# Powered exoskeleton for the right leg

**Who and why**
- A rehabilitation lab runs walking sessions for weak and elderly adults. It needs a wearable powered leg frame that helps one leg through set walking motions, chosen by a therapist.
- The first units must reach wearers soon. We expect **2 a year**.

**Performance**
- Peak drive torque: 26.5 N m at the hip, 13.5 N m at the knee
- Unloaded speed: at least 150°/s at the hip, 250°/s at the knee
- Hip: 30° forward, 20° back. Knee: straight to 80°
- The frame follows the hip at least 8° sideways each way and 4° in rotation each way.
- Bending the knee must not drag the frame up and down the leg.
- Sessions last 20 minutes, on level floors, indoors and dry.

**Fit**
- Thigh (hip to knee) 400 to 470 mm; shank (knee to ankle) 390 to 460 mm
- Width at the hips adjustable by at least 80 mm
- A technician refits it to the next wearer in 30 minutes with hand tools.
- At most 10 kg
- Drives stand out no more than 80 mm sideways from the frame that carries them: the arm swings past, and a helper walks alongside.

**Supply and safety**
- Runs from the lab's 12 V, 30 A bench supply
- A latching stop, within reach of wearer or helper, cuts drive power.
- The leg moves only while someone holds a button.
- If the control fails, no joint may be driven past its range.

**Cost**
- USD 5,000 a unit for parts and bought items, with nothing spent up front that two units a year can't repay

# The design

**What the torque does to the frame**

The motors matter less than where their reaction goes. The hip drive pushes the thigh with 26.5 N m, and the same 26.5 N m twists everything between the hip and the wearer's back. That chain also has to move freely, because the wearer's hip shifts, spreads and turns. So every passive joint must be loose in one direction and stiff against 26.5 N m in another.

The frame hangs from a trunk shell, runs round the hip on the outside, follows thigh and shank with a cuff on each, and ends in a sandal. Only hip and knee flexion are driven.

**Drives that lie flat**

A brushed 12 V planetary gear motor is the cheapest source of this torque, but it is 104 mm long. Set in line with the joint, it breaks the 80 mm limit before any bearing is added. A flat motor with a strain-wave reducer would fit, but two of them would take most of USD 5,000. I use a bought 2:1 bevel gearbox instead. The motor then lies flat against the frame, and the unit reaches 66.5 mm from its mounting face. The vented guard round each motor stays inside that, at 61.5 mm.

At the hip, a 139:1 motor stalls at 13.2 N m and runs free at 60 rpm. Through the bevel that is 26.4 N m before losses, and 180°/s. At the knee, a 71:1 motor gives 2 × 6.8 = 13.6 N m and 354°/s at the crank. Both output shafts are 14 mm with a 5 mm key. The hip key pushes with 26.5/0.007 = 3.8 kN on a flank of about 2.4 × 9 mm, some 175 MPa, so the hip link is 7075-T6.

Neither drive has a brake. Each bracket is therefore milled from thick 6061 plate with two stop lugs left standing, each faced with a polyurethane cord. At a radius of 24.5 mm, the hip lug takes 26.5/0.0245 = 1.1 kN at stall. A runaway drive adds its rotor's momentum, and that blow is still to be worked out for lug, key and gearbox.

**Following the hip without giving way**

The sideways hinge sits behind the back, 160 mm above the hip axis. When the leg spreads 10°, the hip would be pulled 160 × sin 10° = 28 mm sideways, so the hinge rides on a cross slide with 90 mm of travel. Its two 8 mm shafts are 35 mm apart. Alone they would see 26.5/0.035 = 757 N on bushes rated at 431 N. An arm on the carrier holds a track roller 95 mm above the slide's middle, running in a groove on the back plate, and the force drops to about 280 N.

An upright slide of 40 mm lets the hip rise and fall. A 2.1 N/mm spring, stretched 26 mm, carries the leg's 55 N. One miniature 15 carriage is the obvious choice, but it is rated for 21.6 N m in this direction. A longer carriage needs more rail, and the hip link is in the way below. I add a miniature 9 guide lower down, behind the gearbox. The two carriages are 74 mm apart in height with the slide at rest and 49 mm at the bottom of its travel. Taken wholly as a couple, the torque is then 26.5/0.049 = 540 N at worst, against a dynamic rating of 2.55 kN for the smaller guide.

Rotation needs an axis inside the thigh, where no pin can go. A curved rail of 100 mm radius, under the hip link, puts it there and gives ±5°.

**A knee whose centre moves**

A plain hinge is simpler and passes the full torque at every angle. But the knee's own centre moves as it bends, and a fixed axis would drag the cuffs. I use a crossed four-bar: a 50 mm crank and two 52 mm links. Its centre shifts about 17 mm between straight and 80°. The price is torque. With the leg straight, the centre is 33.6 mm from the crank's pin, so the knee gets 13.5 × 33.6/50 = 9 N m. It reaches 13.5 N m at about 60°.

The pins are hardened 42CrMo4, 10 mm, in flanged composite bushes. Caps and thrust washers take the sideways tilt, which small ball bearings would not.

**Fitting the next wearer**

Telescopic tubes with clamps would adjust steplessly, but they can slip and need closer-made parts. Bolts in rows of holes can slip by no more than their 0.5 mm of clearance. The thigh moves 90 mm in steps of 15, the shank 100 mm in steps of 20, and the hip width 90 mm in steps of 30, since each hole counts on both sides of the body. Two more hinges, one under the hip and one under the knee, lay the bars against the leg and are then clamped with M6 screws and serrated washers. I estimate that they hold 40 N m, still to be tested. A wedge sets the knee bracket 7.5° to the thigh bar.

**Making two a year**

No die or mould pays. Most flat pieces are laser cut from 6061-T6 and drilled in jigs, so their outlines are free but their thickness is constant. Blocks and keyed links are milled. The L-bracket round the hip and the foot upright are 5052 sheet, which takes a tight bend; the bracket's is 12 mm inside on 8 mm sheet. Pins are turned and ground. The cuffs, trunk shell and motor guards are PA12, sintered from powder. The thigh shell wraps 248°, so it would not come off a forming tool anyway. Straps are laser-cut leather, and the sandal is layers of rubber round the upright's foot, with leather straps.

**Power and wiring**

Boards, fuses and relay sit in a printed box on the back plate. Each drive has one 7 mm harness, with a loop at every joint and a plug at the box keyed differently from the other's. A magnet on each output shaft gives the joint angle at power-up, so no homing move is needed on a person. The stop and run buttons on a hand-held pendant lie in series with the motor relay's coil: pressing the one or letting go of the other drops the relay.

In walking, each motor is limited to 12 A, 24 A together. That is 26.5 × 12/20 = 16 N m at the hip. One motor at a time may take 20 A for a second, while the controller holds the other to 9 A.

**Assembly and service**

The back slide goes together first, then the hip unit, the thigh with the knee already on it, the shank and the foot. Both upright carriages stay loose until the slide has been run from end to end, which sets the rails parallel. The knee motor goes on after the thigh's length is set, because it covers those bolts. Its guard follows it. The hip's guard waits until the carriages are tight, because it covers one of their screws.

**Check against the brief**

- Hip torque: 26.4 N m before bevel losses, so just missed; to be measured. The motor needs a higher ratio, at most 139 × 180/150 = 166:1 to keep 150°/s. Its gearhead's stages of 3.71 and 5.18 jump from 139:1 to 189:1, and the knee's from 71:1 to 100:1, so both need gearheads with other stages or, failing those, stronger motors.
- Knee torque: 13.6 N m at the crank before bevel losses, so probably just missed; to be measured. Clearly missed at the knee itself below about 60°, with 9 N m when straight. This ratio must rise too, to 95:1 at most for 250°/s, which gives 9 × 95/71 = 12.0 N m when straight. Does the lab need more there, at the price of a bigger motor?
- Speed: met unloaded as modelled, 180°/s at the hip and at least 336°/s at the knee. Higher ratios may use up all that is in hand, so to be measured with them.
- Range: to be tested at its ends. The lugs stand at the range asked for, hip 30° forward and 20° back, knee 0° to 80°. The buffers touch 2 to 3° sooner, so the drives reach the ends only by pressing them flat. If they can't, the cords must be softer or stand less than 0.8 mm proud. The hip's 30° rules out sitting and stairs.
- Following the hip: met, ±10° sideways and ±5° in rotation.
- Cuffs staying put as the knee bends: to be tested on wearers.
- 20-minute sessions: to be tested. I take lasting hip torque as a third of peak, 8.8 N m. The frame's own leg, about 4 kg centred 0.42 m below the hip, needs about 8.2 N m when held straight at 30°, and the wearer's leg comes on top: 10 kg centred 0.38 m below the hip adds about 19 N m. The two, some 27 N m, are more than the drive's peak, and in walking it gives only 16 N m, so the wearer's own muscles must give the other 11 N m; the lab must say whether they can. Nor can the drive keep up its share for long; a thermistor cuts the current back above 70 °C, and each motor's resettable fuse holds only 7 A without end, about 26.5 × 7/20 = 9.3 N m at the hip. Each motion's r.m.s. torque has to be set against these figures first. A bare can at 70 °C burns a resting hand or arm, so each motor stands in a vented guard, open toward the frame, at the top and at the bottom. Below it the gearhead stays bare, set back some 10 mm but within reach of fingers. The test is run with the guards on and must also show how warm they and the gearheads get; if a gearhead gets too hot to touch, the guard must reach down over it.
- Thigh: met, about 390 to 480 mm. Shank: met, from about 380 to beyond 470 mm, but the two longest settings leave its bolts only 40 and 20 mm apart, and the joint's strength there is still to be worked out.
- Hip width: met, 90 mm (45 mm on the leg's side).
- Refit in 30 minutes: to be tested. A new thigh length means taking off the knee motor and its guard.
- Mass: budgeted at 8.6 kg. A count of the pieces, motor guards included, comes nearer 9.9 kg, and the cables add about 0.2 kg, 10.1 kg in all, so the 10 kg limit is probably just missed. The trunk shell's 4 mm wall or the 8 mm L-bracket must be lightened, more so if stronger motors come; then to be weighed.
- Drives standing out: met, 66.5 mm from the bracket that carries each drive.
- Supply: met, with 24 A in walking. While one motor takes 20 A, the controller holds the other to 9 A, which with 0.3 A for the boards makes 29.3 A.
- Latching stop: met by the circuit, to be proved without a wearer. It also takes away the knee's support, so no session is run without a fall-arrest harness on an overhead rail. Held run button: met by the circuit, to be proved in the same way. A hung program could ignore its release, so its contact lies in series with the stop relay's coil. If that relay's own contact welds, the two buttons can stop the motors only through the program, so a second relay must be added in series. Letting go frees the knee too, at every pause, so the harness stays on as long as the wearer stands.
- Travel limits if the control fails: fixed stops at both ends of both driven joints; not shown until the blow on them is worked out, then to be tested at full speed. Lugs set 5° wider would let a runaway drive push the knee past straight, so all lugs stand at the range asked for, whose last 2 to 3° press on the buffers.
- Cost: not costed. The brushed motors, bevel gearboxes, laser-cut plates and printed shells serve it, but all pieces and the drilling jigs must be priced against USD 5,000 before release.
- First units soon: not shown; suppliers must give delivery times.
- Set motions: the pendant's mode button picks one. The motions' programs aren't in the model and must be proved without a wearer.

**Open points, not yet in the model that follows**

- Holding up release: the harness with its overhead rail, the second relay, the lighter shell or bracket, the motions' programs, the pricing, and the hip and knee ratios, with the frame's loads worked out again and the blow on the stops worked out.
- Waiting for the lab's answer: the knee motor, the wearers' own share at the hip, and whether it has such a rail.

design.py (build123d, millimetres) builds the pieces and their assembly, and ends with product, the parts list, where each made piece names the folder of its shop programs. Its other words: bodies: what moves as one, the first standing still; joins: how the copies of a body hold; joints: a tree, each at 0 in the pose drawn; stops: copies that meet at the end of a range; loops: pins that close a linkage; couples: gears, screws, belts and cables; springs: their two ends; cables: drawn only; order: each copy with the way it comes from, and how far; show: about six seconds of the product at work; stands: false if it is held, hung or bolted down; bends: pressed aside as the other moves; yearly: how many are made in a year; spec: the ratings, loads, sizes and flows of such a product; drives: what moves each axis. Part 1 of 5:

FILE: design.py
"""Powered lower limb exoskeleton for the right leg.

In every link's own frame x points toward the wearer's middle, y backward and z up.
"""
import math

from build123d import *


X, Y, Z = Vector(1, 0, 0), Vector(0, 1, 0), Vector(0, 0, 1)
UP = (Align.CENTER, Align.CENTER, Align.MIN)
DOWN = (Align.CENTER, Align.CENTER, Align.MAX)

ABDUCTION, ABDUCTION_LIMIT = -6, 10
HIP_FLEXION, HIP_LIMITS = 20, (-20, 30)
HIP_ROTATION, ROTATION_LIMIT = 2.5, 5
THIGH_TILT, TILT_LIMIT = -9, 15
KNEE_FLEXION, KNEE_LIMITS = 20, (0, 80)
SHANK_TILT_LIMITS = (-8, 27)
ANKLE_LIMITS = (-45, 35)  # toes down, toes up: the hinge is free, and the wearer's ankle ends its swing
BACK_TRAVEL = (-30, 60)
SIDE_TRAVEL = (-25, 15)

# ---- Sizes that all pieces share
PLATE = 6
LEAD = 0.4  # lead-in of bores and shaft ends
PITCH = {3: 0.5, 4: 0.7, 5: 0.8, 6: 1.0, 8: 1.25}
CORE = {3: 2.5, 4: 3.3, 5: 4.2, 6: 5.0, 8: 6.8}
CLEAR = {3: 3.4, 4: 4.5, 5: 5.5, 6: 6.6, 8: 9}
BLIND_THREAD_L = 7.5
SUNK_HEAD = 2.24  # ISO 10642 head, in thread diameters
BUSH_BORE, BUSH_OD, BUSH_FLANGE, BUSH_WALL = 10, 12, 18, 1
JOURNAL = BUSH_BORE - 0.03
GRIP = 0.02  # seats of dowels are reamed this much under size

# ---- Back slide
DEPTH = 201  # hip axis to the rear face of the carrier
CARRIER_W, CARRIER_H, CARRIER_T = 54, 70, 12
BLOCK_W, BLOCK_L, BLOCK_H, BLOCK_AXIS, BLOCK_BUSH_L = 34, 58, 22, 11, 48  # housed ball bush 8, long
SEAT_Y = DEPTH - CARRIER_T
SLIDE_D, SLIDE_L, SLIDE_Z, SLIDE_Y = 8, 220, 17.5, SEAT_Y - BLOCK_AXIS
BACK_REAR = SLIDE_Y - 13
BACK_FRONT = BACK_REAR - PLATE
BACK_HALF_H, BACK_TAB_HALF_W, BACK_TOP = 30, 58, 118
BOX_TAB_X, BOX_TAB_TOP = -10, 150  # its left part rises behind the control box
SUPPORT_T, SUPPORT_D, SUPPORT_H = 12, 23, 54
SUPPORT_X = (SLIDE_L - SUPPORT_T) / 2
HINGE_X = -15
SLIDE_STOP_D = 6
SLIDE_STOPS = [(HINGE_X + t + math.copysign(BLOCK_L + SLIDE_STOP_D, t) / 2, 0) for t in BACK_TRAVEL]
SUPPORT_HOLES = [(s * SUPPORT_X, t * SLIDE_Z) for s in (-1, 1) for t in (-1, 1)]
DROP_HOLES = [(x, 25 * k - 15) for k in range(6) for x in (-42, 0, 42)]  # these rows set the height of the slide on the shell
TRUNK_HOLES = DROP_HOLES[6:9] + DROP_HOLES[12:15]
BLOCK_HOLES = [(u, v) for u in (-21, 21) for v in (-12, 12)]
CARRIER_HOLES = [(u, v + t * SLIDE_Z) for t in (-1, 1) for u, v in BLOCK_HOLES]
SLIDE_SPRING_D = 13
OUTER_SPRING = dict(wire=0.8, coils=20, free=122, fitted=SLIDE_L / 2 - SUPPORT_T + HINGE_X - BLOCK_BUSH_L / 2)
INNER_SPRING = dict(wire=0.8, coils=23, free=162, fitted=SLIDE_L / 2 - SUPPORT_T - HINGE_X - BLOCK_BUSH_L / 2)
# The hip drive's reaction is borne between the ball bushes and a roller on the carrier's arm, which runs in a track on the back plate
TORQUE_ARM_TOP, TORQUE_ARM_ROOT, TORQUE_ARM_TIP = 89, 38, 16
ROLLER_D, ROLLER_W, ROLLER_SIDE, STUD_THREAD, STUD_SHANK, STUD_L = 16, 11, 0.6, 6, 8, 16  # stud track roller KR16
ROLLER_Y = DEPTH - CARRIER_T / 2
TRACK_L, TRACK_H, TRACK_Z, TRACK_LIP, TRACK_THREAD_L = 108, 16, TORQUE_ARM_TOP + 1, 5, 12
GROOVE_Y, GROOVE_W, GROOVE_H = ROLLER_Y - ROLLER_D / 2, ROLLER_D + 0.1, 12
TRACK_PITCH, TRACK_WINDOW = 32, (22, 12, 3.5)  # length, width and corner of the windows between its screws
TRACK_HOLES = [(TRACK_PITCH * (k - 1.5), TRACK_Z + TRACK_H / 2) for k in range(4)]
TRACK_WINDOWS = [(TRACK_PITCH * k, (BACK_REAR + GROOVE_Y) / 2) for k in (-1, 0, 1)]

# ---- Abduction hinge, width connector and L-bracket
HUB_D, HUB_BUSH_OD, THRUST_D, THRUST_T = 20, 23, 36, 1.5  # the hip drive's torque is borne across the two thrust washers
PIN_SINK, PIN_PLAY, PIN_HEAD_D, PIN_HEAD_T, PIN_SCREW = 2.5, 0.05, 38, 6, 8
PIN_SHIM = (12, 18, 0.5)  # under the pin, picked to leave that play: the washers bear before the bush can wedge
CONNECTOR_R, CONNECTOR_RISE, CONNECTOR_L, CONNECTOR_T = 30, 6, 138, 10
PIN_L = PIN_SINK - PIN_SHIM[2] + 2 * THRUST_T + CONNECTOR_T + PIN_PLAY
CONNECTOR_Y = DEPTH + THRUST_T
SLOT_R, SLOT_DOWEL, SLOT_WIDTH = 24, 8, 9  # the abduction stop
BAND_H, BAND_T = 45, 8
HOLE_PITCH = 15
CONNECTOR_HOLES = [(-55 - HOLE_PITCH * k, z) for k in range(6) for z in (-14, 14)]  # for widths of 347 to 437
WIDTH_BOLTS, BAND_CLIP_AT = CONNECTOR_HOLES[2:4] + CONNECTOR_HOLES[6:8], CONNECTOR_HOLES[5]
WIDTH, DROP = 377, 160
SIDE_X = -WIDTH / 2 - HINGE_X  # outer face of the side plate, from the hinge
BAND_Y, BAND_END, BAND_CORNER, BEND_R = CONNECTOR_Y + CONNECTOR_T, -60, 4, 12
BEND_Y = BAND_Y - BEND_R
WING_FRONT, WING_REAR, WING_LOW, WING_HIGH = -69, 92, 33, 113  # from the hip axis
ARM_ROOT, ARM_TOP, ARM_THROAT = 59, 183, (125, 93)
RAIL_L, RAIL_W, RAIL_H, RAIL_PITCH, GUIDE_H = 80, 15, 10, 40, 16  # miniature profile rail 15
RAIL_SEAT, CARRIAGE_STEEL, CARRIAGE_L, CARRIAGE_W = 5.5, 27, 42, 32
RAIL_Z = (WING_LOW + WING_HIGH) / 2
RAIL_HOLES = [(0, RAIL_Z + s * RAIL_PITCH / 2) for s in (-1, 1)]
WING_HOLES = [(HOLE_PITCH * k, z) for k in range(-4, 5) for _, z in RAIL_HOLES] + [(HOLE_PITCH * k, RAIL_Z) for k in (-4, -3, -2, 3, 4)]
CARRIAGE_Z = RAIL_Z - sum(SIDE_TRAVEL) / 2
CARRIAGE_GRID = [(u, v) for u in (-12.5, 12.5) for v in (-10, 10)]
CARRIAGE_HOLES = [(u, CARRIAGE_Z + v) for u, v in CARRIAGE_GRID]
SHOULDER_H, SHOULDER_PLAY, SEAT_PLAY = 2.5, 0.05, 0.02  # the carriage lies between two shoulders of the hip bracket, and the rail between four dowels
SHOULDER_SPAN = [CARRIAGE_Z + s * CARRIAGE_STEEL / 2 for s in (-1, 1)]
DEPTH_STEPS = (-1, 0, 1)  # the holes for dowels, stop and spring post give depths of 186 to 216
RAIL_DOWEL, RAIL_DOWEL_L, RAIL_DOWEL_PROUD, RAIL_DOWEL_ROWS = 3, 10, 2.5, ((47, 105), (53, 99))
RAIL_DOWEL_HOLES = [(HOLE_PITCH * k + s * ((RAIL_W + RAIL_DOWEL) / 2 + SEAT_PLAY), z) for k in DEPTH_STEPS for z in RAIL_DOWEL_ROWS[abs(k)] for s in (-1, 1)]
SIDE_STOP, SIDE_STOP_D, SIDE_STOP_L, SIDE_SLOT_W = (24, 39), 6, 28, 7  # a dowel in a slot of the hip bracket
POST_Y, POST_TOP, POST_LOW = 38, 87, -20
STOP_HOLES, POST_HOLES = ([(y + HOLE_PITCH * k, z) for k in DEPTH_STEPS] for y, z in (SIDE_STOP, (POST_Y, POST_TOP)))
POST_D, POST_L, POST_NECK, POST_THREAD, POST_THREAD_L, POST_RELIEF, POST_SLOT = 8, 12, 5, 5, 5.9, (3.8, 1.4), (1.5, 1.2)
SIDE_SPRING_D = 14
SIDE_SPRING = dict(wire=1.8, coils=28, free=73, fitted=POST_TOP - POST_LOW - POST_D)  # 2.1 N/mm: it carries the leg's 55 N with the slide centred
ARM_CLIP, ARM_CLIP_SLOPE = (150, 141), 28  # a cable clip
# A lower guide lies behind the gearbox, with its carriage on a tab of the wing and its rail on the hip bracket. The two carriages bear the hip drive's reaction as a couple
LOWER_Y, LOWER_Z = 57, 4  # its carriage, from the hip axis
LOWER_RAIL_W, LOWER_RAIL_H, LOWER_RAIL_PITCH, LOWER_RAIL_SEAT, LOWER_GUIDE_H = 9, 6.5, 20, 3, 10  # miniature profile rail 9
LOWER_STEEL, LOWER_L, LOWER_W, LOWER_GAP, LOWER_THREAD_L = 29.9, 39.9, 20, 2, 3  # its long carriage
LOWER_GRID = [(u, v) for u in (-7.5, 7.5) for v in (-8, 8)]
LOWER_RAIL_Z = LOWER_Z - sum(SIDE_TRAVEL) / 2
LOWER_RAIL_HOLES = [(LOWER_Y, LOWER_RAIL_Z + LOWER_RAIL_PITCH * (k - 1.5)) for k in range(4)]
BED_W, BED_X, BED_LIP, BED_WEB_TOP = 13, PLATE + GUIDE_H - LOWER_GUIDE_H, 1.5, 28  # the lower rail lies between the two lips of a bed, and its carriage between two dowels
BED_SPAN = [LOWER_RAIL_Z + s * RAIL_L / 2 for s in (-1, 1)]
TAB_W, TAB_H, TAB_NECK, TAB_SINK_D, TAB_SINK = 62, 26, (39, 67), 6.5, 2.5  # the screw heads are sunk on the wearer's side
TAB_HOLES = sorted({(LOWER_Y + HOLE_PITCH * k + u, LOWER_Z + v) for k in DEPTH_STEPS for u, v in LOWER_GRID})
TAB_DOWEL_HOLES = [(LOWER_Y + HOLE_PITCH * k + s * ((LOWER_W + RAIL_DOWEL) / 2 + SHOULDER_PLAY), LOWER_Z) for k in DEPTH_STEPS for s in (-1, 1)]

# ---- Drive unit: the origin is on the output axis at the mounting face, the motor stands along z
CUBE, CUBE_L, CUBE_TOP, FLANGE_TOP = 60, 63, 32, 53
INPUT_X = -34
PILOT_D, PILOT_H, BOLT_CIRCLE = 40, 3, 70
HOLLOW_D, HOLLOW_END, HOLLOW_START = 25, 7, -62.5
COVER_D, COVER_T, SEAL_D = 54, 3, 49
WHEEL_R, OUTPUT_BEARINGS, INPUT_BEARINGS = 22, (-61, -9), (24, 31.5)
ADAPTER_T, ADAPTER_SPIGOT, SPIGOT_D = 4, 2, PILOT_D - 0.04
ADAPTER_HOLES = [(u, v) for u in (-25, 25) for v in (-25, 25)]
MOTOR_Z = FLANGE_TOP + ADAPTER_T
GEARHEAD_D, GEARHEAD_L, GEARHEAD_PILOT, GEARHEAD_CIRCLE, MOTOR_SHAFT = 32, 38, 16, 26, 6
MOTOR_FLAT = MOTOR_SHAFT / 2 - 0.5
CAN_D, CAN_END, FLUX_RING_D, MOTOR_L = 36, 95, 38.5, 104
RING_GEAR_D, STAGE_Z, STAGE_PITCH, CARRIER_PLATE, PLANET_W = 23, 9, 8.4, 2.5, 5.4
ROTOR_D, ROTOR_SHAFT, END_CAP_Z, ENCODER_Z = 25.4, 3.2, 90, 100
FLUX_RING, VENT_Z = (43, 75), 80.5
LEAD_D, SIGNAL_D, SENSOR_LEAD_D, LEAD_ANGLE, LEAD_Z, TIE_Z = 2.4, 1.2, 1.6, 135, 99, 61  # the motor leads are 1.5 mm2
THERMISTOR, THERMISTOR_Z, THERMISTOR_ANGLE = (3, 2, 8), 47, LEAD_ANGLE + 24  # on the flux ring
FACE_PITCH = 32  # the four holes in the gearbox's front and back
GUARD_WALL, GUARD_FRONT, GUARD_ROOM, GUARD_FOOT = 2.5, 5, 25, 9  # a guard round the motor's hot can, on the upper two holes in the gearbox's front
GUARD_HALF, GUARD_REAR = 21, 14  # how far its front and rear walls reach past the motor's axis, toward the frame
GUARD_SPAN = (MOTOR_Z + GEARHEAD_L, MOTOR_Z + MOTOR_L + 2)
GUARD_HOLES = [(INPUT_X + s * FACE_PITCH / 2, FACE_PITCH / 2) for s in (-1, 1)]
CONNECTOR_X, CONNECTOR_TOP, CONNECTOR_OUTLET = INPUT_X + FACE_PITCH / 2, 52, (49, 58)
CLAMP_D, CLAMP_SPAN, CLAMP_SLIT, CLAMP_SEAT, CLAMP_SCREW = 32, (40, 50.5), 1, -6, (-11, 45)  # the slit input hub, which a screw draws shut on the motor shaft
ACCESS_AT, ACCESS_H, ACCESS_W = (-12, 43), 11, 7  # the way of that screw's key
MAGNET_D, MAGNET_T, MAGNET_X = 32, 3, 3.5  # a ring on the output shaft, magnetised across, gives the joint's angle to a Hall sensor
SENSOR_W, SENSOR_T, SENSOR_SPAN, SENSOR_GROOVE = 4, 3.2, (20.5, 28.5), (17, 34.5)  # the sensor lies in a groove of the bracket, under the gearbox
STOP_H, STOP_RADII, STOP_SPAN = 9, (20.5, 28.5), 70  # two lugs, in one piece with each bracket, end the swing of hip and knee
BUFFER_D, BUFFER_PROUD, BUFFER_GRIP = 4, 0.8, 0.1  # a cord of polyurethane in each lug's face meets the link first
SHAFT_D, SHAFT_FLANGE_D, SHAFT_FLANGE_T = 14, 18, 1.5
KEY_W, KEY_L, KEY_SEAT, KEYWAY_TO = 5, 25, 3, 9.3  # DIN 6885 for a shaft of 14
CAP_D, CAP_T = 23, 4
BEVEL_RATIO = 2
STAGE_RATIOS = {"hip": (5.18, 5.18, 5.18), "knee": (5.18, 3.71, 3.71)}
MOTOR_LEAN = 30

# ---- Hip bracket, hip link and arc guide
HIP_DISC_R, HIP_NECK_W, HIP_TOP, HIP_LOBE_R = 42, 36, 100, 8
LINK_T, LINK_HEAD_R, LINK_NECK_W, LINK_DROP = 12, 16.5, 22, 62
LINK_X = HOLLOW_END + LINK_T / 2
FOOT_W, FOOT_T, FOOT_WEB, FOOT_POCKET, POCKET_R = 40, 7, 23, 28.5, 1.6
ARC_R, ARC_ANGLE, ARC_H, ARC_RAIL_W, ARC_RAIL_H = 100, 60, 18, 12, 11  # arc guide size 12
ARC_BLOCK_W, ARC_BLOCK_L = 39, 44.6
ARC_BLOCK_HOLES = [(u, v) for u in (-16, 16) for v in (-9, 9)]
SHELF_T, SHELF_IN, SHELF_OUT, SHELF_HALF_L = 5, 93, 130, 54
ARC_STOP_R, ARC_STOP_D, ARC_STOP_H = 115, 6, 8

# ---- Thigh
TILT_X, TILT_DROP = -5, 19
LUG_R, LUG_T, CLEVIS_GAP, CLEVIS_BASE, CLEVIS_THREAD_L = 10, 9, 42.4, 6, 8.5
CLEVIS_HOLES = [(u, s * (CLEVIS_GAP + LUG_T) / 2) for u in (-6, 6) for s in (-1, 1)]
PIVOT_D, PIVOT_HOLE, PIVOT_THREAD_L = 6, 6.1, 10.5  # each tilt is set on two cap screws, which then clamp it
SERRATED = (6.4, 10, 0.7)  # DIN 9250: a serrated washer bites into both faces of each cheek
KNUCKLE_T, KNUCKLE_W, KNUCKLE_L, KNUCKLE_CHAMFER = 14, 12, 53, 1.5
KNUCKLE_Y = CLEVIS_GAP / 2 - SERRATED[2] - KNUCKLE_W / 2
KNUCKLE_HOLES = (-14, -41)
THIGH_BAR_X, THIGH_BAR_W, THIGH_BAR_END = KNUCKLE_T / 2, 30, -200
THIGH_HOLES = [(0, -63 - HOLE_PITCH * k) for k in range(9)]
EXTENSION_W, EXTENSION_TOP, EXTENSION_END = 32, -85, -280
EXTENSION_HOLES = [(0, THIGH_HOLES[2][1] - HOLE_PITCH * k) for k in range(11)]
THIGH_BOLTS = [THIGH_HOLES[6], THIGH_HOLES[8]]  # the extension's other holes give thighs of 394 to 484
THIGH_SHELL_HOLES = [THIGH_HOLES[k] for k in (1, 4, 7)]
THIGH_CLIP = (-2, -33)  # on the rear knuckle
KNEE_AT, KNEE_KINK = (-18, 15, -307), 7.5
WEDGE_W, WEDGE_LOW, WEDGE_HIGH = 28, 31, 60
WEDGE_HOLES = [(y, z) for y in (-8, 8) for z in (-271, -255)]  # square to the thigh extension

# ---- Knee: a crossed four-bar
EAR = (-40, -15)  # link 1 runs from the drive shaft to this pivot
CRANK_L, LINK3_L, LINK4_L, LINK4_SLOPE = 50, 52, 52, 32
CRANK_T, CRANK_W, CRANK_HUB_R, LINK3_W, EYE_R = 10, 16, 14, 18, 12
LINK3_X = HOLLOW_END + CRANK_T + 1
LINK4_X = LINK3_X + PLATE + 2
LINK4_FRONT = (-12, 23)  # the crank's pivot, from the shank hinge
KNEE_HEAD_HALF = 33
# Each pin is screwed down on its collar. It runs in a flanged bush, and collar and cap bear the tilt on the flange and a thrust washer
KNEE_PIN_COLLAR, KNEE_PIN_THREAD_L, KNEE_PLAY, SPIGOT_SHORT = 16, 9, 0.05, 0.2
KNEE_WASHER, KNEE_CAP_T = (BUSH_BORE + 0.1, BUSH_FLANGE, 1), 3.5
KNEE_JOURNAL_L = BUSH_WALL + PLATE + KNEE_WASHER[2] + KNEE_PLAY
KNEE_PINS = {  # length of the collar, depth of the seat in the link
    "ear": (LINK3_X - PLATE - BUSH_WALL, PLATE),
    "crank": (LINK4_X - BUSH_WALL - HOLLOW_END - CRANK_T, 6),
    "rear": (LINK4_X - BUSH_WALL - LINK3_X - PLATE, 2.2),
}
CHEEK_D, CHEEK_W, CHEEK_H, CHEEK_Y, CHEEK_PITCH = 18, 11, 26, 24, 14
SHANK_HINGE_X = LINK4_X - 12

# ---- Shank and ankle
HINGE_T, HINGE_TOP, HINGE_LOW = 11, 10, -13
HINGE_W = 2 * (CHEEK_Y - CHEEK_W / 2 - SERRATED[2])
HINGE_HOLES = [(u, v) for u in (-9, 9) for v in (-6.5, 6.5)]
RAKE = 9
SHANK_BAR_W, SHANK_BAR_END, SHANK_PITCH = 30, -205, 20
SHANK_HOLES = [(0, -50 - SHANK_PITCH * k) for k in range(8)]
SHANK_BOLTS = [SHANK_HOLES[1], SHANK_HOLES[4]]  # the other holes give shanks of up to 472
SHANK_SHELL_HOLES = [(0, SHANK_HOLES[k][1] - SHANK_PITCH / 2) for k in (2, 4, 6)]
ANKLE_BAR_X, ANKLE_BAR_W, ANKLE_BAR_TOP, ANKLE_Z = -HINGE_T / 2 - PLATE, 36, -48, -335
ANKLE_BAR_HOLES = SHANK_HOLES[1:5]
ANKLE_HEAD_D, ANKLE_HEAD_T, ANKLE_THREAD, ANKLE_THREAD_L, ANKLE_PLAY = 18, 2.5, 8, 18, 0.4
ANKLE_H, STIRRUP_LEAN = 96, 11
STIRRUP_T, STIRRUP_W, STIRRUP_R, STIRRUP_END = 5, 32, 7, 84
STIRRUP_HOLES = [(42, 0), (72, 0)]

# ---- Sandal: the origin is on the floor under the ankle
OUTSOLE_T, MIDSOLE_T, INSOLE_T, WELT = 4, 5, 3, 3
FILLER_Z = OUTSOLE_T + MIDSOLE_T
INSOLE_Z = FILLER_Z + STIRRUP_T
SPACER_D, SOLE_WASHER = 8, (4.3, 12, 1)  # the sole screws bear on spacers, not on the rubber
SOLE_OUTLINE = [(60, 54), (32, 40), (16, 8), (13, -40), (9, -105), (11, -148), (24, -182), (40, -205), (60, -215), (88, -215), (112, -204), (126, -168), (126, -122), (114, -72), (105, -30), (100, 12), (88, 42)]
LEATHER = 2
FLAP_PATH = [(20, 0), (LEATHER, 90)]  # each strap's end is folded in under the insole, glued and sewn
FLAP_REACH, FOLD_TOP = FLAP_PATH[0][0] + LEATHER, INSOLE_Z + LEATHER
TOE_AT, TOE_W, TOE_TILT = (68, -134), 35, 22
TOE_PATH = [(30, 0), (20, 60), (2.5, 0), (82, 60), (2.5, 0), (20, 60), (30, 0)]  # (length, 0) or (inside radius, angle)
RING_AT, RING_W, RING_TILT, RING_R, RING_STRAIGHT = (61, -29, 88), 21, 16, 42, 32
RING_PATH = [(RING_STRAIGHT - 2, 0), (RING_R, 180), (RING_STRAIGHT, 0), (RING_R + LEATHER / 2 + 0.05, 180), (RING_STRAIGHT - 6, 0)]  # the tail lies just clear of the inner end
RING_HOLE_PITCH, STUD_D = 12, 3
POST_W = 18

# ---- Shells. Angles run from the front toward the wearer's left, heights from the top of the cone
# The shells are printed in one piece each, since they wrap too far to come off a forming tool
WALL, TRUNK_WALL, FOAM, GLUE = 3, 4, 3, 0.05
SHELL_SEAT_T, PAD_SKIM = 4, 0.8  # the pad is cut flat by this much
LINER_HOLE = 16  # over each screw of a shell
THIGH_CONE = dict(top=(104, -10, -8), bottom=(86, -10, -258), radii=(84, 66), angles=(-186, 62))
THIGH_PAD = dict(x=THIGH_BAR_X + PLATE, rise=(30, 20), fall=(-196, -236), flat=15, blend=52)
SHANK_CONE = dict(top=(74, 27, -25), bottom=(42, -24, -305), radii=(61, 43), angles=(-182, 0))  # half a turn, so that a larger calf still seats in it
SHANK_PAD = dict(x=-HINGE_T / 2, rise=(4, -46), fall=(-186, -228), flat=19, blend=46)
SCALLOP_AT, SCALLOP_D, SCALLOP_DEPTH = (20, 0), 54, 40  # in the rim, where link 4 passes as the shank tilts
THIGH_LINER = dict(angles=(-160, 36), heights=(-236, -8), tab=(-90, -42, -253))
SHANK_LINER = dict(angles=(-178, 42), heights=(-293, -16), tab=None)
CUFF_STRAPS = {  # height, width, the black strap from and to, the red tongue from and to
    "upper thigh": (-36, 48, (35, 152), (48, 212)),
    "lower thigh": (-210, 46, (33, 168), (48, 216)),
    "upper shank": (-50, 40, (-17, 178), (48, 204)),
    "lower shank": (-256, 48, (-47, 165), (-44, 208)),
}
TAPE_W, TAPE_T, TAPE_INSET = 38, 3, 13  # hook-and-loop tape, closed; it ends this far from the black strap's tip
TAPE_LENGTHS = {"upper thigh": 120, "lower thigh": 120, "upper shank": 120, "lower shank": 100, "lower trunk": 115, "upper trunk": 115}
TRUNK_ROWS = [(-60, 156, 119), (-35, 153, 117), (-12, 147, 114), (15, 142, 113), (45, 141, 113), (85, 144, 114), (120, 142, 116), (160, 142, 119), (200, 146, 123)]  # height, half width, back
TRUNK_FRONT, BELLY_R, FLANK_R, LOIN_R, SPINE_R = -106, 280, 78, 88, 400
TRUNK_GAP, TRUNK_CORNER = 128, 18
TRUNK_HEM = [(-130, -15), (-60, -12), (0, -19), (70, -33), (120, -52), (180, -56)]
TRUNK_TOP = 192
BELT_W, BELT_HALF_W = 50, 145
BELTS = {"lower trunk": (44, 10.5), "upper trunk": (154, 18)}  # height, and the degrees of the belly that the tongue covers past the middle
BELT_FLAT, BELT_CORNER = 3, 52
RIVET_D, RIVET_SEAT, RIVET_INSET = 4, 3, 14

# ---- Control box on the back plate, seen from behind
BOX_AT, BOX_W, BOX_H, BOX_D, BOX_WALL, BOX_FLOOR, LID_T = (60, 169), 170, 116, 46, 3, 3, 2.5
BOX_HOLES = [(u, v) for u in (12, 60) for v in (-49, -27)]
LID_HOLES = [(s * (BOX_W / 2 - 5), t * (BOX_H / 2 - 5)) for s in (-1, 1) for t in (-1, 1)]
BOARD_Z, BOARD_T, BOARD_CORNER, BOARD_HOLE_D = 9, 1.6, 2, 3.2
DRIVER_AT, DRIVER_W, DRIVER_H, TERMINAL_Z = (37, -19), 74, 52, 6
DRIVER_HOLES = [(u, v) for u in (-33, 33) for v in (-22, 22)]
BOARD_AT, BOARD_W, BOARD_H = (32, 31.5), 84, 44
BOARD_HOLES = [(u, v) for u in (-38, 38) for v in (-18, 18)]
BOARD_PLUGS = {"supply": (-30, -17), "relay": (-21, -17), "pendant": (-37, 0), "serial": (-9.5, -17), "hip": (6, -17), "knee": (25, -17)}
PLUG_PITCH = {"XH": 2.5, "PH": 2}  # JST headers: the stop circuit's two are PH and the others XH, so no lead fits a header of another pin-out
MODULE_AT, MODULE_ROWS, USB_Z, USB_WINDOW = (-8, 3.3), 15.24, 16.5, (13, 11)  # the module's pin 1; its socket looks out through the right wall
RELAY_AT, RELAY_EAR = (-30, 29), 20
SOCKET_D, SOCKET_Z = 16, 34
SOCKETS = {"hip": -22, "knee": -58}  # in the bottom wall, each with a key of its own
PENDANT_SOCKET_AT, FUSE_AT, SUPPLY_AT, PANEL_Z, FUSE_D = 28, -6, -35, 24, 14  # in the left wall
TERMINALS = {name: 15 - 6 * k for k, name in enumerate(("knee +", "knee -", "hip +", "hip -", "supply +", "supply -"))}
PILOT_HOLE = 2.3  # for tapping screws of 2.9
HARNESS_D = 7  # two cores of 1.5 mm2 and six of 0.14
SMALL_CLIP, LARGE_CLIP = 7, 15
CLIPS = {SMALL_CLIP: (10, 1.2, 4.4, 11.5, 16.5), LARGE_CLIP: (12, 1.4, 5.3, 15.5, 21.5)}  # nylon P-clips: width, band, hole, cable to screw, cable to end

# ---- Pendant with the emergency stop and the run and mode buttons. The wearer or a helper holds it, and a holster on the left flank keeps it
PENDANT_W, PENDANT_H, PENDANT_D, PENDANT_LID_T, PENDANT_LEAD_D = 40, 104, 32, 4.5, 5
PENDANT_HOLES = [(s * (PENDANT_W / 2 - 5), t * (PENDANT_H / 2 - 5)) for s in (-1, 1) for t in (-1, 1)]
PENDANT_AXIS, STOP_D, BUTTON_D, BUTTONS, GLAND_D = 17.5, 16, 12, {"run": 0, "mode": -20}, 12
HOLSTER_AT, HOLSTER_H, HOLSTER_WALL, HOLSTER_PLAY, HOLSTER_GAP = (146, 30, 10), 34, 2.5, 0.4, 22


# ======== Geometry that several pieces use

def sin(degrees):
    return math.sin(math.radians(degrees))


def cos(degrees):
    return math.cos(math.radians(degrees))


def asin(ratio):
    return math.degrees(math.asin(ratio))


def heading(u, v):
    return math.degrees(math.atan2(v, u))


def polar(r, angle, centre=(0, 0)):
    return centre[0] + r * cos(angle), centre[1] + r * sin(angle)


def turned(point, angle):
    return polar(math.hypot(*point), heading(*point) + angle)


def aim(point, axis):
    """A place whose z points along the axis."""
    return Plane(origin=point, z_dir=axis).location


def spots(normal, level, points):
    """Places on the face at that level which looks along the normal; points give the other two coordinates."""
    k = [abs(v) for v in normal].index(1)
    return [aim((*p[:k], level, *p[k:]), normal) for p in points]


def side(x):
    return Plane.YZ.offset(x)


def front(y):
    """The plane across y; what is extruded from it grows forward."""
    return Plane.XZ.offset(-y)


def lathed(profile, axis=Axis.Z):
    """The solid of revolution of (radius, height) corners."""
    with BuildPart() as part:
        with BuildSketch(Plane.XZ if axis == Axis.Z else Plane.XY):
            Polygon(*(profile if axis == Axis.Z else [p[::-1] for p in profile]), align=None)
        revolve(axis=axis)
    return part.part


def cut(places, profile):
    tool = lathed([(0, 0), *profile, (0, profile[-1][1])] if profile[-1][0] else [(0, 0), *profile])
    with Locations(*places):
        add(tool, mode=Mode.SUBTRACT)


def hole(places, d, depth, lead=0):
    cut(places, [(d / 2 + lead, 0), (d / 2, -lead), (d / 2, -depth)] if lead else [(d / 2, 0), (d / 2, -depth)])


def sunk(places, m, depth):
    head, bore = SUNK_HEAD * m / 2, CLEAR[m] / 2
    cut(places, [(head, 0), (bore, bore - head), (bore, -depth)])


def drilled_depth(m, depth):
    return depth + 2.5 * PITCH[m]


def tapped(places, m, depth):
    """A blind thread, with the core hole and the drill's point under it."""
    r, floor = CORE[m] / 2, -drilled_depth(m, depth)
    cut(places, [(m / 2, 0), (m / 2, -depth), (r, -depth), (r, floor), (0, floor - 0.6 * r)])


def slab(x0, x1, y0, y1, z0, z1, mode=Mode.ADD):
    with Locations(((x0 + x1) / 2, (y0 + y1) / 2, (z0 + z1) / 2)):
        Box(abs(x1 - x0), abs(y1 - y0), abs(z1 - z0), mode=mode)


def rod(d, z0, z1, at=(0, 0), mode=Mode.ADD):
    with Locations((*at, min(z0, z1))):
        Cylinder(d / 2, abs(z1 - z0), align=UP, mode=mode)


def near(sketch, *points):
    return [sketch.vertices().sort_by_distance((*p, 0))[0] for p in points]


def tangent(point, centre, r, hand):
    """Where a line from the point touches the circle."""
    u, v = point[0] - centre[0], point[1] - centre[1]
    return polar(r, heading(u, v) + hand * (90 - asin(r / math.hypot(u, v))), centre)


def keyed_bore(x0, x1):
    """Bore and keyway for the drive shaft; the key lies toward -z."""
    hole(spots(X, x1, [(0, 0)]), SHAFT_D, x1 - x0, LEAD)
    slab(x0, x1, -KEY_W / 2, KEY_W / 2, -KEYWAY_TO, 0, Mode.SUBTRACT)


def gearbox_holes(lean=0):
    return [polar(BOLT_CIRCLE / 2, 45 + 90 * k - lean) for k in range(4)]


def stop_lugs(width, limits):
    """The lugs that a link of that width meets at those angles from straight down, the foremost first."""
    inner, outer = STOP_RADII
    with BuildSketch() as lugs:
        for s, angle in zip((-1, 1), limits):
            face = turned((0, s * width / 2), angle - 90)
            back = angle - 90 + s * STOP_SPAN
            corners = [polar(2 * outer, angle - 90, face), polar(2 * outer, back), polar(inner - 3, back), polar(inner / 2, angle - 90, face)]
            Polygon(*corners[::s], align=None)
        Circle(outer, mode=Mode.INTERSECT)
        Circle(inner, mode=Mode.SUBTRACT)
    return lugs.sketch


def buffer_holes(width, limits):
    r = sum(STOP_RADII) / 2
    return [polar(r, angle - 90 + s * asin(((width + BUFFER_D) / 2 - BUFFER_PROUD) / r)) for s, angle in zip((-1, 1), limits)]


def drive_seat(stops, lean=0):
    """What both drive brackets have: pilot bore, gearbox screws, stop lugs and the groove of the angle sensor."""
    extrude(side(PLATE) * stop_lugs(*stops), amount=STOP_H)
    hole(spots(X, PLATE + STOP_H, buffer_holes(*stops)), BUFFER_D - BUFFER_GRIP, STOP_H)
    hole(spots(-X, 0, [(0, 0)]), PILOT_D, PLATE, LEAD)
    sunk(spots(X, PLATE, gearbox_holes(lean)), 5, PLATE)
    with BuildSketch(side(0), mode=Mode.PRIVATE) as groove:
        with Locations(polar(sum(SENSOR_GROOVE) / 2, -lean)):
            SlotCenterToCenter(SENSOR_GROOVE[1] - SENSOR_GROOVE[0], SENSOR_W, rotation=-lean)
    extrude(groove.sketch, amount=SENSOR_T, mode=Mode.SUBTRACT)


# ======== The chain of links

LINK4_REAR = polar(LINK4_L, LINK4_SLOPE, LINK4_FRONT)


def crank_angle(flexion):
    """The crank's angle from straight down, backward positive, at that bend of the knee."""
    u, v = polar(-LINK4_L, LINK4_SLOPE + flexion, EAR)
    reach = math.hypot(u, v)
    return (heading(u, v) + 90 - asin((CRANK_L**2 + reach**2 - LINK3_L**2) / (2 * CRANK_L * reach)) + 270) % 360 - 180


CRANK_ANGLE = crank_angle(KNEE_FLEXION)
CRANK_PIN = polar(CRANK_L, CRANK_ANGLE - 90)
REAR_PIN = polar(LINK4_L, LINK4_SLOPE + KNEE_FLEXION, CRANK_PIN)
HIP_STOPS = (LINK_NECK_W, [-a for a in HIP_LIMITS[::-1]])
KNEE_STOPS = (CRANK_W, [crank_angle(a) for a in KNEE_LIMITS])
ARC_HOLES = [polar(ARC_R, 180 + a, (ARC_R, 0)) for a in (-23, 0, 23)]
ARC_STOPS = [polar(ARC_STOP_R, 180 + s * (ROTATION_LIMIT + asin((ARC_BLOCK_L + ARC_STOP_D) / 2 / ARC_STOP_R)), (ARC_R, 0)) for s in (-1, 1)]
WING_ON_PELVIS = Pos(SIDE_X - GUIDE_H - PLATE, 0, -DROP)
KNEE_ON_THIGH = Pos(*KNEE_AT) * Rot(0, KNEE_KINK, 0)


def direction(frame, axis):
    return (frame * Pos(axis)).position - frame.position


def chain(trunk):
    """Each link's frame. The shank's tilt and the ankle's angle are those that lay the sole flat."""
    carrier = trunk * Pos(HINGE_X, 0, 0)
    pelvis = carrier * Rot(0, ABDUCTION, 0)
    hip = pelvis * WING_ON_PELVIS
    link = hip * Pos(LINK_X, 0, 0) * Rot(-HIP_FLEXION, 0, 0)
    shelf = link * Pos(ARC_R, 0, -LINK_DROP - ARC_H) * Rot(0, 0, HIP_ROTATION) * Pos(-ARC_R, 0, 0)
    thigh = shelf * Pos(TILT_X, 0, -TILT_DROP) * Rot(0, -THIGH_TILT, 0)
    knee = thigh * KNEE_ON_THIGH
    link4 = knee * Pos(0, *CRANK_PIN) * Rot(KNEE_FLEXION, 0, 0) * Pos(0, -LINK4_FRONT[0], -LINK4_FRONT[1])
    up = direction(link4.inverse(), Z)
    tilt = asin(sin(STIRRUP_LEAN) / math.hypot(up.X, up.Z)) - heading(up.Z, up.X)
    hinge = link4 * Pos(SHANK_HINGE_X, 0, 0) * Rot(0, -tilt, 0)
    shank = hinge * Rot(RAKE, 0, 0)
    up = direction(shank.inverse(), Z)
    toes_up = heading(up.Z, up.Y)
    ankle = shank * Pos(ANKLE_BAR_X, 0, ANKLE_Z)
    foot = ankle * Rot(-toes_up, 0, 0)
    sole = foot * Rot(0, STIRRUP_LEAN, 0) * Pos(0, 0, -ANKLE_H)
    return trunk, carrier, pelvis, hip, link, shelf, thigh, knee, link4, hinge, shank, ankle, foot, sole, tilt, toes_up


TRUNK, CARRIER, PELVIS, HIP, LINK, SHELF, THIGH, KNEE, LINK4, HINGE, SHANK, ANKLE, FOOT, SOLE, SHANK_TILT, ANKLE_ANGLE = chain(Pos(0, 0, -chain(Pos())[13].position.Z))
HIP_DRIVE = HIP * Rot(-MOTOR_LEAN, 0, 0)
HIP_OUTPUT = HIP * Rot(-HIP_FLEXION, 0, 0)
CRANK = KNEE * Rot(CRANK_ANGLE, 0, 0)
LINK3 = KNEE * Pos(0, *EAR) * Rot(heading(REAR_PIN[0] - EAR[0], REAR_PIN[1] - EAR[1]), 0, 0)
BOX = TRUNK * Plane(origin=(BOX_AT[0], BACK_REAR, BOX_AT[1]), x_dir=-X, z_dir=Y).location
PENDANT_ON_TRUNK = Pos(*HOLSTER_AT) * Plane(origin=(PENDANT_D + PENDANT_LID_T, 0, PENDANT_H / 2), x_dir=-Y, z_dir=-X).location
PENDANT = TRUNK * PENDANT_ON_TRUNK
MOTOR_ON_DRIVE = Pos(INPUT_X, 0, MOTOR_Z)


# ======== Back slide and pelvis

def make_back_plate():
    half = SLIDE_L / 2
    with BuildPart() as plate:
        with BuildSketch(front(BACK_REAR)) as outline:
            Rectangle(2 * half, 2 * BACK_HALF_H)
            Rectangle(2 * BACK_TAB_HALF_W, BACK_TOP, align=(Align.CENTER, Align.MIN))
            with Locations((BOX_TAB_X, 0)):
                Rectangle(BACK_TAB_HALF_W - BOX_TAB_X, BOX_TAB_TOP, align=(Align.MIN, Align.MIN))
            roots = [(-BACK_TAB_HALF_W, BACK_HALF_H), (BACK_TAB_HALF_W, BACK_HALF_H), (BOX_TAB_X, BACK_TOP)]
            fillet([v for v in outline.vertices() if v not in near(outline, *roots)], 4)
            fillet(near(outline, *roots), 12)
        extrude(amount=PLATE)
        sunk(spots(-Y, BACK_FRONT, SUPPORT_HOLES), 4, PLATE)
        sunk(spots(-Y, BACK_FRONT, TRACK_HOLES), 5, PLATE)
        hole(spots(-Y, BACK_FRONT, DROP_HOLES), 5, PLATE)
        hole(spots(Y, BACK_REAR, [(BOX_AT[0] - u, BOX_AT[1] + v) for u, v in BOX_HOLES]), 4, PLATE)
        hole(spots(Y, BACK_REAR, SLIDE_STOPS), SLIDE_STOP_D - GRIP, PLATE, LEAD)
    return plate.part


def make_shaft_support():
    axis = SLIDE_Y - BACK_REAR
    with BuildPart() as support:
        slab(-SUPPORT_T / 2, SUPPORT_T / 2, 0, SUPPORT_D, -SUPPORT_H / 2, SUPPORT_H / 2)
        fillet(support.edges().filter_by(Axis.X).group_by(Axis.Y)[-1], 3)
        for s in (-1, 1):
            hole(spots(X * s, s * SUPPORT_T / 2, [(axis, -SLIDE_Z), (axis, SLIDE_Z)]), SLIDE_D, SUPPORT_T, LEAD)
        hole(spots(Y, SUPPORT_D, [(0, -SLIDE_Z), (0, SLIDE_Z)]), 4, SUPPORT_D)
    return support.part


def make_carrier():
    with BuildPart() as carrier:
        with BuildSketch(front(DEPTH)) as outline:
            RectangleRounded(CARRIER_W, CARRIER_H, 2)
            root, tip = TORQUE_ARM_ROOT / 2, TORQUE_ARM_TIP / 2
            Polygon((-root, CARRIER_H / 2), (root, CARRIER_H / 2), (tip, TORQUE_ARM_TOP), (-tip, TORQUE_ARM_TOP), align=None)
            fillet(near(outline, (-root, CARRIER_H / 2), (root, CARRIER_H / 2)), 6)
        extrude(amount=CARRIER_T)
        tapped(spots(Z, TORQUE_ARM_TOP, [(0, ROLLER_Y)]), STUD_THREAD, STUD_L + 2)
        sunk(spots(Y, DEPTH, CARRIER_HOLES), 4, CARRIER_T)
        hole(spots(Y, DEPTH, [(0, 0)]), HUB_D, PIN_SINK)
        hole(spots(Y, DEPTH, [(0, 0)]), PIN_SCREW, CARRIER_T)
        hole(spots(Y, DEPTH, [(0, SLOT_R)]), SLOT_DOWEL - GRIP, CARRIER_T, LEAD)
    return carrier.part


def make_torque_track():
    with BuildPart() as track:
        with BuildSketch(Plane.XY.offset(TRACK_Z)):
            with Locations((0, BACK_REAR)):
                Rectangle(TRACK_L, GROOVE_Y + GROOVE_W + TRACK_LIP - BACK_REAR, align=(Align.CENTER, Align.MIN))
            with Locations(*TRACK_WINDOWS):
                RectangleRounded(*TRACK_WINDOW, mode=Mode.SUBTRACT)
        extrude(amount=TRACK_H)
        slab(-TRACK_L, TRACK_L, GROOVE_Y, GROOVE_Y + GROOVE_W, TRACK_Z, TRACK_Z + GROOVE_H, Mode.SUBTRACT)
        tapped(spots(-Y, BACK_REAR, TRACK_HOLES), 5, TRACK_THREAD_L)
    return track.part


HUB_R = HUB_D / 2 - 0.02
ABDUCTION_PIN = [(PIN_HEAD_D / 2 - 1, 0), (PIN_HEAD_D / 2, 1), (PIN_HEAD_D / 2, PIN_HEAD_T), (HUB_R, PIN_HEAD_T), (HUB_R, PIN_HEAD_T + PIN_L - LEAD), (HUB_R - LEAD, PIN_HEAD_T + PIN_L)]


def make_abduction_pin():
    bore = CLEAR[PIN_SCREW] / 2
    with BuildPart() as pin:
        add(lathed([(bore, 0), *ABDUCTION_PIN, (bore, PIN_HEAD_T + PIN_L)]))
    return pin.part


def make_width_connector():
    swing = ABDUCTION_LIMIT - asin((SLOT_WIDTH - SLOT_DOWEL) / 2 / SLOT_R)
    with BuildPart() as connector:
        with BuildSketch(front(BAND_Y)) as outline:
            Rectangle(CONNECTOR_L, BAND_H, align=(Align.MAX, Align.CENTER))
            fillet(outline.vertices().group_by(Axis.X)[0], 4)
            with Locations((0, CONNECTOR_RISE)):
                Circle(CONNECTOR_R)
            fillet(near(outline, (-CONNECTOR_R, BAND_H / 2), (-CONNECTOR_R / 3, -BAND_H / 2)), 12)
            SlotArc(Edge.make_circle(SLOT_R, start_angle=90 - swing, end_angle=90 + swing), SLOT_WIDTH, mode=Mode.SUBTRACT)
        extrude(amount=CONNECTOR_T)
        hole(spots(-Y, CONNECTOR_Y, [(0, 0)]), HUB_BUSH_OD, CONNECTOR_T, 2 * LEAD)
        hole(spots(-Y, CONNECTOR_Y, CONNECTOR_HOLES), 5, CONNECTOR_T)
    return connector.part


def wing_outline():
    """The side of the L-bracket as far as its bend, from the hip axis."""
    top, low = DROP + BAND_H / 2, DROP - BAND_H / 2
    neck = [(y, z) for y in TAB_NECK for z in (LOWER_Z + TAB_H / 2, WING_LOW)]
    with BuildSketch() as wing:
        with BuildLine():
            Polyline((BEND_Y, top), (ARM_TOP, top), (ARM_ROOT, WING_HIGH), (WING_FRONT, WING_HIGH), (WING_FRONT, WING_LOW), (WING_REAR, WING_LOW))
            RadiusArc((WING_REAR, WING_LOW), ARM_THROAT, 75)
            Polyline(ARM_THROAT, (BEND_Y, low), (BEND_Y, top))
        make_face()
        fillet(near(wing, (WING_FRONT, WING_HIGH), (WING_FRONT, WING_LOW), (ARM_ROOT, WING_HIGH), (ARM_TOP, top)), 9)
        fillet(near(wing, (WING_REAR, WING_LOW)), 4)
        with Locations((LOWER_Y, LOWER_Z)):
            RectangleRounded(TAB_W, TAB_H, 8)
        with Locations((TAB_NECK[0], LOWER_Z)):
            Rectangle(TAB_NECK[1] - TAB_NECK[0], WING_LOW - LOWER_Z, align=Align.MIN)
        fillet(near(wing, *neck), 4)
    return wing.sketch


def on_wing(points):
    return [(y, z - DROP) for y, z in points]


def make_l_bracket():
    inner = SIDE_X + BAND_T
    with BuildPart() as bracket:
        with BuildSketch(side(SIDE_X)):
            with Locations((0, -DROP)):
                add(wing_outline())
        extrude(amount=BAND_T)
        with BuildSketch(Plane.XY.offset(-BAND_H / 2)):
            with Locations((inner + BEND_R, BEND_Y)):
                Circle(BEND_R + BAND_T)
                Circle(BEND_R, mode=Mode.SUBTRACT)
                Rectangle(BAND_H, BAND_H, align=(Align.MAX, Align.MIN), mode=Mode.INTERSECT)
        extrude(amount=BAND_H)
        slab(inner + BEND_R, BAND_END, BAND_Y, BAND_Y + BAND_T, -BAND_H / 2, BAND_H / 2)
        fillet(bracket.edges().filter_by(Axis.Y).group_by(Axis.X)[-1], BAND_CORNER)
        hole(spots(Y, BAND_Y + BAND_T, WIDTH_BOLTS), CLEAR[5], BAND_T)
        hole(spots(-X, SIDE_X, on_wing(WING_HOLES)), 3, BAND_T)
        hole(spots(-X, SIDE_X, on_wing(RAIL_DOWEL_HOLES + TAB_DOWEL_HOLES)), RAIL_DOWEL - GRIP, BAND_T, LEAD)
        hole(spots(X, inner, on_wing(TAB_HOLES)), CLEAR[3], BAND_T)
        hole(spots(X, inner, on_wing(TAB_HOLES)), TAB_SINK_D, TAB_SINK)
        hole(spots(-X, SIDE_X, on_wing(STOP_HOLES)), SIDE_STOP_D - GRIP, BAND_T, LEAD)
        hole(spots(-X, SIDE_X, on_wing(POST_HOLES + [ARM_CLIP])) + spots(Y, BAND_Y + BAND_T, [BAND_CLIP_AT]), 5, BAND_T)
    return bracket.part


POST_END = POST_L + POST_THREAD_L
POST_PROFILE = [(POST_D / 2 - LEAD, 0), (POST_D / 2, LEAD), (POST_D / 2, POST_L), (POST_THREAD / 2, POST_L), (POST_THREAD / 2, POST_END - LEAD), (POST_THREAD / 2 - LEAD, POST_END)]
POST_GROOVE = tuple(POST_L - GUIDE_H / 2 + s * (SIDE_SPRING["wire"] / 2 + 0.3) for s in (-1, 1))


def make_spring_post():
    with BuildPart() as post:
        add(lathed([(0, 0), *POST_PROFILE, (0, POST_END)]))
        for d, span in ((POST_NECK, POST_GROOVE), (POST_RELIEF[0], (POST_L, POST_L + POST_RELIEF[1]))):
            rod(POST_D, *span, mode=Mode.SUBTRACT)
            rod(d, *span)
        slab(-POST_D, POST_D, -POST_SLOT[0] / 2, POST_SLOT[0] / 2, 0, POST_SLOT[1], Mode.SUBTRACT)
    return post.part


def coil(outer, spring):
    with BuildPart() as tube:
        rod(outer, 0, spring["fitted"])
        rod(outer - 2 * spring["wire"], 0, spring["fitted"], mode=Mode.SUBTRACT)
    return tube.part


def make_outer_slide_spring():
    return coil(SLIDE_SPRING_D, OUTER_SPRING)


def make_inner_slide_spring():
    return coil(SLIDE_SPRING_D, INNER_SPRING)


def make_side_spring():
    return coil(SIDE_SPRING_D, SIDE_SPRING)


# ======== Hip

SIDE_SLOT = [(SIDE_STOP[0], SIDE_STOP[1] - t + math.copysign(SIDE_SLOT_W - SIDE_STOP_D, t) / 2) for t in SIDE_TRAVEL[::-1]]


def bed_outline():
    with BuildSketch() as outline:
        with Locations((LOWER_Y, LOWER_RAIL_Z)):
            RectangleRounded(BED_W, RAIL_L, 1)
    return outline.sketch

def rail_channel():
    """The room between the bed's lips, with its lead-in."""
    wall, top = LOWER_RAIL_W / 2 + SHOULDER_PLAY, BED_X + BED_LIP
    half = [(BED_X, wall), (top - LEAD, wall), (top, wall + LEAD)]
    with BuildPart() as channel:
        with BuildSketch(Plane.XY.offset(BED_SPAN[0])):
            with Locations((0, LOWER_Y)):
                Polygon(*[(x, -y) for x, y in half], *half[::-1], align=None)
        extrude(amount=RAIL_L)
    return channel.part


def hip_bracket_outline():
    half, rear, high = HIP_NECK_W / 2, SIDE_STOP[0] + 8, SIDE_SLOT[1][1]
    lobe = heading(POST_Y, POST_LOW)
    bed = LOWER_Y - BED_W / 2
    with BuildSketch() as outline:
        Circle(HIP_DISC_R)
        Polygon((-half, 0), (rear, 0), (rear, high + 5), (half, high + 14), (half, HIP_TOP), (-half, HIP_TOP), align=None)
        with Locations((POST_Y, POST_LOW)):
            Circle(HIP_LOBE_R)
        Polygon((0, 0), (POST_Y, POST_LOW - HIP_LOBE_R), (bed, POST_LOW - HIP_LOBE_R), (bed, BED_WEB_TOP), (0, BED_WEB_TOP), align=None)
        add(bed_outline())
        fillet(near(outline, (-half, HIP_TOP), (half, HIP_TOP), (rear, high + 5), (half, high + 14)), 5)
        fillet(near(outline, (-half, HIP_DISC_R), polar(HIP_DISC_R, lobe - 11)), 12)
        fillet(near(outline, (rear, BED_WEB_TOP), (bed, BED_WEB_TOP)), 8)
    return outline.sketch


def make_hip_bracket():
    with BuildPart() as bracket:
        with BuildSketch(side(0)):
            add(hip_bracket_outline())
            with Locations((SIDE_STOP[0], (SIDE_SLOT[0][1] + SIDE_SLOT[1][1]) / 2)):
                SlotCenterToCenter(math.dist(*SIDE_SLOT), SIDE_SLOT_W, rotation=90, mode=Mode.SUBTRACT)
        extrude(amount=PLATE)
        for s in (-1, 1):
            slab(PLATE, PLATE + SHOULDER_H, s * (CARRIAGE_W / 2 + SHOULDER_PLAY), s * HIP_NECK_W / 2, *SHOULDER_SPAN)
        with BuildSketch(side(PLATE)):
            add(bed_outline())
        extrude(amount=BED_X + BED_LIP - PLATE)
        add(rail_channel(), mode=Mode.SUBTRACT)
        tapped(spots(X, BED_X, LOWER_RAIL_HOLES), 3, BLIND_THREAD_L)
        drive_seat(HIP_STOPS, MOTOR_LEAN)
        hole(spots(-X, 0, CARRIAGE_HOLES), CLEAR[3], PLATE)
        hole(spots(X, PLATE, [(POST_Y, POST_LOW)]), POST_THREAD, PLATE)
    return bracket.part


FOOT_TOP, FLARE_FROM = FOOT_T - LINK_DROP, (-42, -30)  # where the outer and the inner side begin to flare


def hip_link_outline():
    neck = LINK_NECK_W / 2
    with BuildSketch() as outline:
        Circle(LINK_HEAD_R)
        Polygon((-neck, 0), (-neck, -32), (-LINK_HEAD_R, -46), (-LINK_HEAD_R, -LINK_DROP), (LINK_HEAD_R, -LINK_DROP), (LINK_HEAD_R, -46), (neck, -32), (neck, 0), align=None)
        fillet(near(outline, *[(s * neck, z) for s in (-1, 1) for z in (-12, -32)]), 8)
    return outline.sketch


def hip_link_flare():
    half, (outer, inner) = LINK_T / 2, FLARE_FROM
    with BuildSketch() as flare:
        Polygon((-half, 20), (-half, outer), (-FOOT_W / 2, FOOT_TOP), (-FOOT_W / 2, -LINK_DROP), (FOOT_W / 2, -LINK_DROP), (FOOT_W / 2, FOOT_TOP), (half, inner), (half, 20), align=None)
        fillet(near(flare, (-half, outer), (half, inner)), 6)
    return flare.sketch


def make_hip_link():
    half = LINK_T / 2
    with BuildPart() as link:
        with BuildSketch(side(-FOOT_W / 2)):
            add(hip_link_outline())
        extrude(amount=FOOT_W)
        with BuildSketch(front(LINK_HEAD_R)):
            add(hip_link_flare())
        extrude(amount=2 * LINK_HEAD_R, mode=Mode.INTERSECT)
        for s in (-1, 1):
            with BuildSketch(side(s * FOOT_WEB / 2)):
                with Locations((0, FOOT_TOP)):
                    RectangleRounded(FOOT_POCKET, 30, POCKET_R, align=(Align.CENTER, Align.MIN))
            extrude(amount=s * FOOT_W, mode=Mode.SUBTRACT)
        hole(spots(-Z, -LINK_DROP, ARC_BLOCK_HOLES), CLEAR[4], FOOT_T)
        keyed_bore(-half, half)
    return link.part


def make_motor_adapter():
    with BuildPart() as adapter:
        with BuildSketch():
            RectangleRounded(CUBE, CUBE, 3)
        extrude(amount=-ADAPTER_T)
        under = -ADAPTER_T - ADAPTER_SPIGOT
        rod(SPIGOT_D, -ADAPTER_T, under)
        chamfer(adapter.edges().group_by(Axis.Z)[0], LEAD)
        hole(spots(Z, 0, [(0, 0)]), GEARHEAD_PILOT, -under, LEAD)
        hole(spots(Z, 0, ADAPTER_HOLES), CLEAR[4], ADAPTER_T)
        sunk(spots(-Z, under, GEARHEAD_HOLES), 3, -under)
    return adapter.part


GEARHEAD_HOLES = [polar(GEARHEAD_CIRCLE / 2, 45 + 90 * k) for k in range(4)]


def make_motor_guard():
    """A vented channel round the motor's can, open toward the frame; its front wall reaches down to the gearbox."""
    low, high = GUARD_SPAN
    face, outer, inner, middle = -CUBE / 2, INPUT_X - GUARD_ROOM, INPUT_X + GUARD_HALF, (low + high) / 2
    with BuildPart() as guard:
        slab(outer - GUARD_WALL, inner, face - GUARD_FRONT, GUARD_ROOM + GUARD_WALL, low, high)
        fillet(guard.edges().filter_by(Axis.Z).group_by(Axis.X)[0], 4)
        slab(outer, inner, face, GUARD_ROOM, low, high, Mode.SUBTRACT)
        slab(INPUT_X + GUARD_REAR, inner, GUARD_ROOM, GUARD_ROOM + GUARD_WALL, low, high, Mode.SUBTRACT)
        slab(INPUT_X - GUARD_HALF, inner, face - GUARD_FRONT, face, GUARD_FOOT, low)
        with BuildSketch(side(INPUT_X)):
            with Locations((-2.5, middle)):
                with GridLocations(8, 30, 6, 2):
                    SlotOverall(24, 4, rotation=90)
        extrude(amount=-CUBE, mode=Mode.SUBTRACT)
        with BuildSketch(front(0)):
            with Locations((INPUT_X - 6, middle)):
                with GridLocations(8, 30, 4, 2):
                    SlotOverall(24, 4, rotation=90)
        extrude(amount=CUBE, both=True, mode=Mode.SUBTRACT)
        hole(spots(-Y, face - GUARD_FRONT, GUARD_HOLES), CLEAR[4], GUARD_FRONT)
    return guard.part


def shaft_profile(hub):
    """A drive shaft along z, from its flange, for a hub of that length."""
    r, end = SHAFT_D / 2 - 0.01, SHAFT_FLANGE_T + hub + HOLLOW_END - HOLLOW_START - 0.5
    return [(SHAFT_FLANGE_D / 2 - LEAD, 0), (SHAFT_FLANGE_D / 2, LEAD), (SHAFT_FLANGE_D / 2, SHAFT_FLANGE_T), (r, SHAFT_FLANGE_T), (r, end - 2 * LEAD), (r - 2 * LEAD, end)]


SHAFT_HUBS = {"hip": LINK_T, "knee": CRANK_T - SHAFT_FLANGE_T}
KEY_AT, SHAFT_THREAD_L = SHAFT_FLANGE_T + 0.5 + KEY_L / 2, 13


def drive_shaft(hub):
    profile = shaft_profile(hub)
    with BuildPart() as shaft:
        add(lathed([(0, 0), *profile, (0, profile[-1][1])]))
        with BuildSketch(side(SHAFT_D / 2 - KEY_SEAT)):
            with Locations((0, KEY_AT)):
                SlotOverall(KEY_L, KEY_W, rotation=90)
        extrude(amount=KEY_W, mode=Mode.SUBTRACT)
        tapped(spots(Z, profile[-1][1], [(0, 0)]), 5, SHAFT_THREAD_L)
    return shaft.part


def make_hip_drive_shaft():
    return drive_shaft(SHAFT_HUBS["hip"])


def make_knee_drive_shaft():
    return drive_shaft(SHAFT_HUBS["knee"])


def cap_profile(d, t):
    return [(d / 2, 0), (d / 2, t - LEAD), (d / 2 - LEAD, t)]


def end_cap(d, t):
    with BuildPart() as cap:
        add(lathed([(0, 0), *cap_profile(d, t), (0, t)]))
        sunk(spots(Z, t, [(0, 0)]), 5, t)
    return cap.part


def make_shaft_cap():
    return end_cap(CAP_D, CAP_T)


# ======== Thigh

def make_thigh_shelf():
    with BuildPart() as shelf:
        with BuildSketch() as outline:
            with Locations((ARC_R, 0)):
                Circle(SHELF_OUT)
                Circle(SHELF_IN, mode=Mode.SUBTRACT)
            Polygon((ARC_R, 0), *[polar(2 * ARC_R, 180 + s * ARC_ANGLE / 2, (ARC_R, 0)) for s in (-1, 1)], align=None, mode=Mode.INTERSECT)
            Rectangle(2 * ARC_R, 2 * SHELF_HALF_L, mode=Mode.INTERSECT)
            fillet(outline.vertices(), 2)
        extrude(amount=-SHELF_T)
        hole(spots(Z, 0, ARC_HOLES + ARC_STOPS), 3, SHELF_T)
        sunk(spots(Z, 0, [(TILT_X + u, v) for u, v in CLEVIS_HOLES]), 4, SHELF_T)
    return shelf.part


CLEVIS_TOP = TILT_DROP - SHELF_T
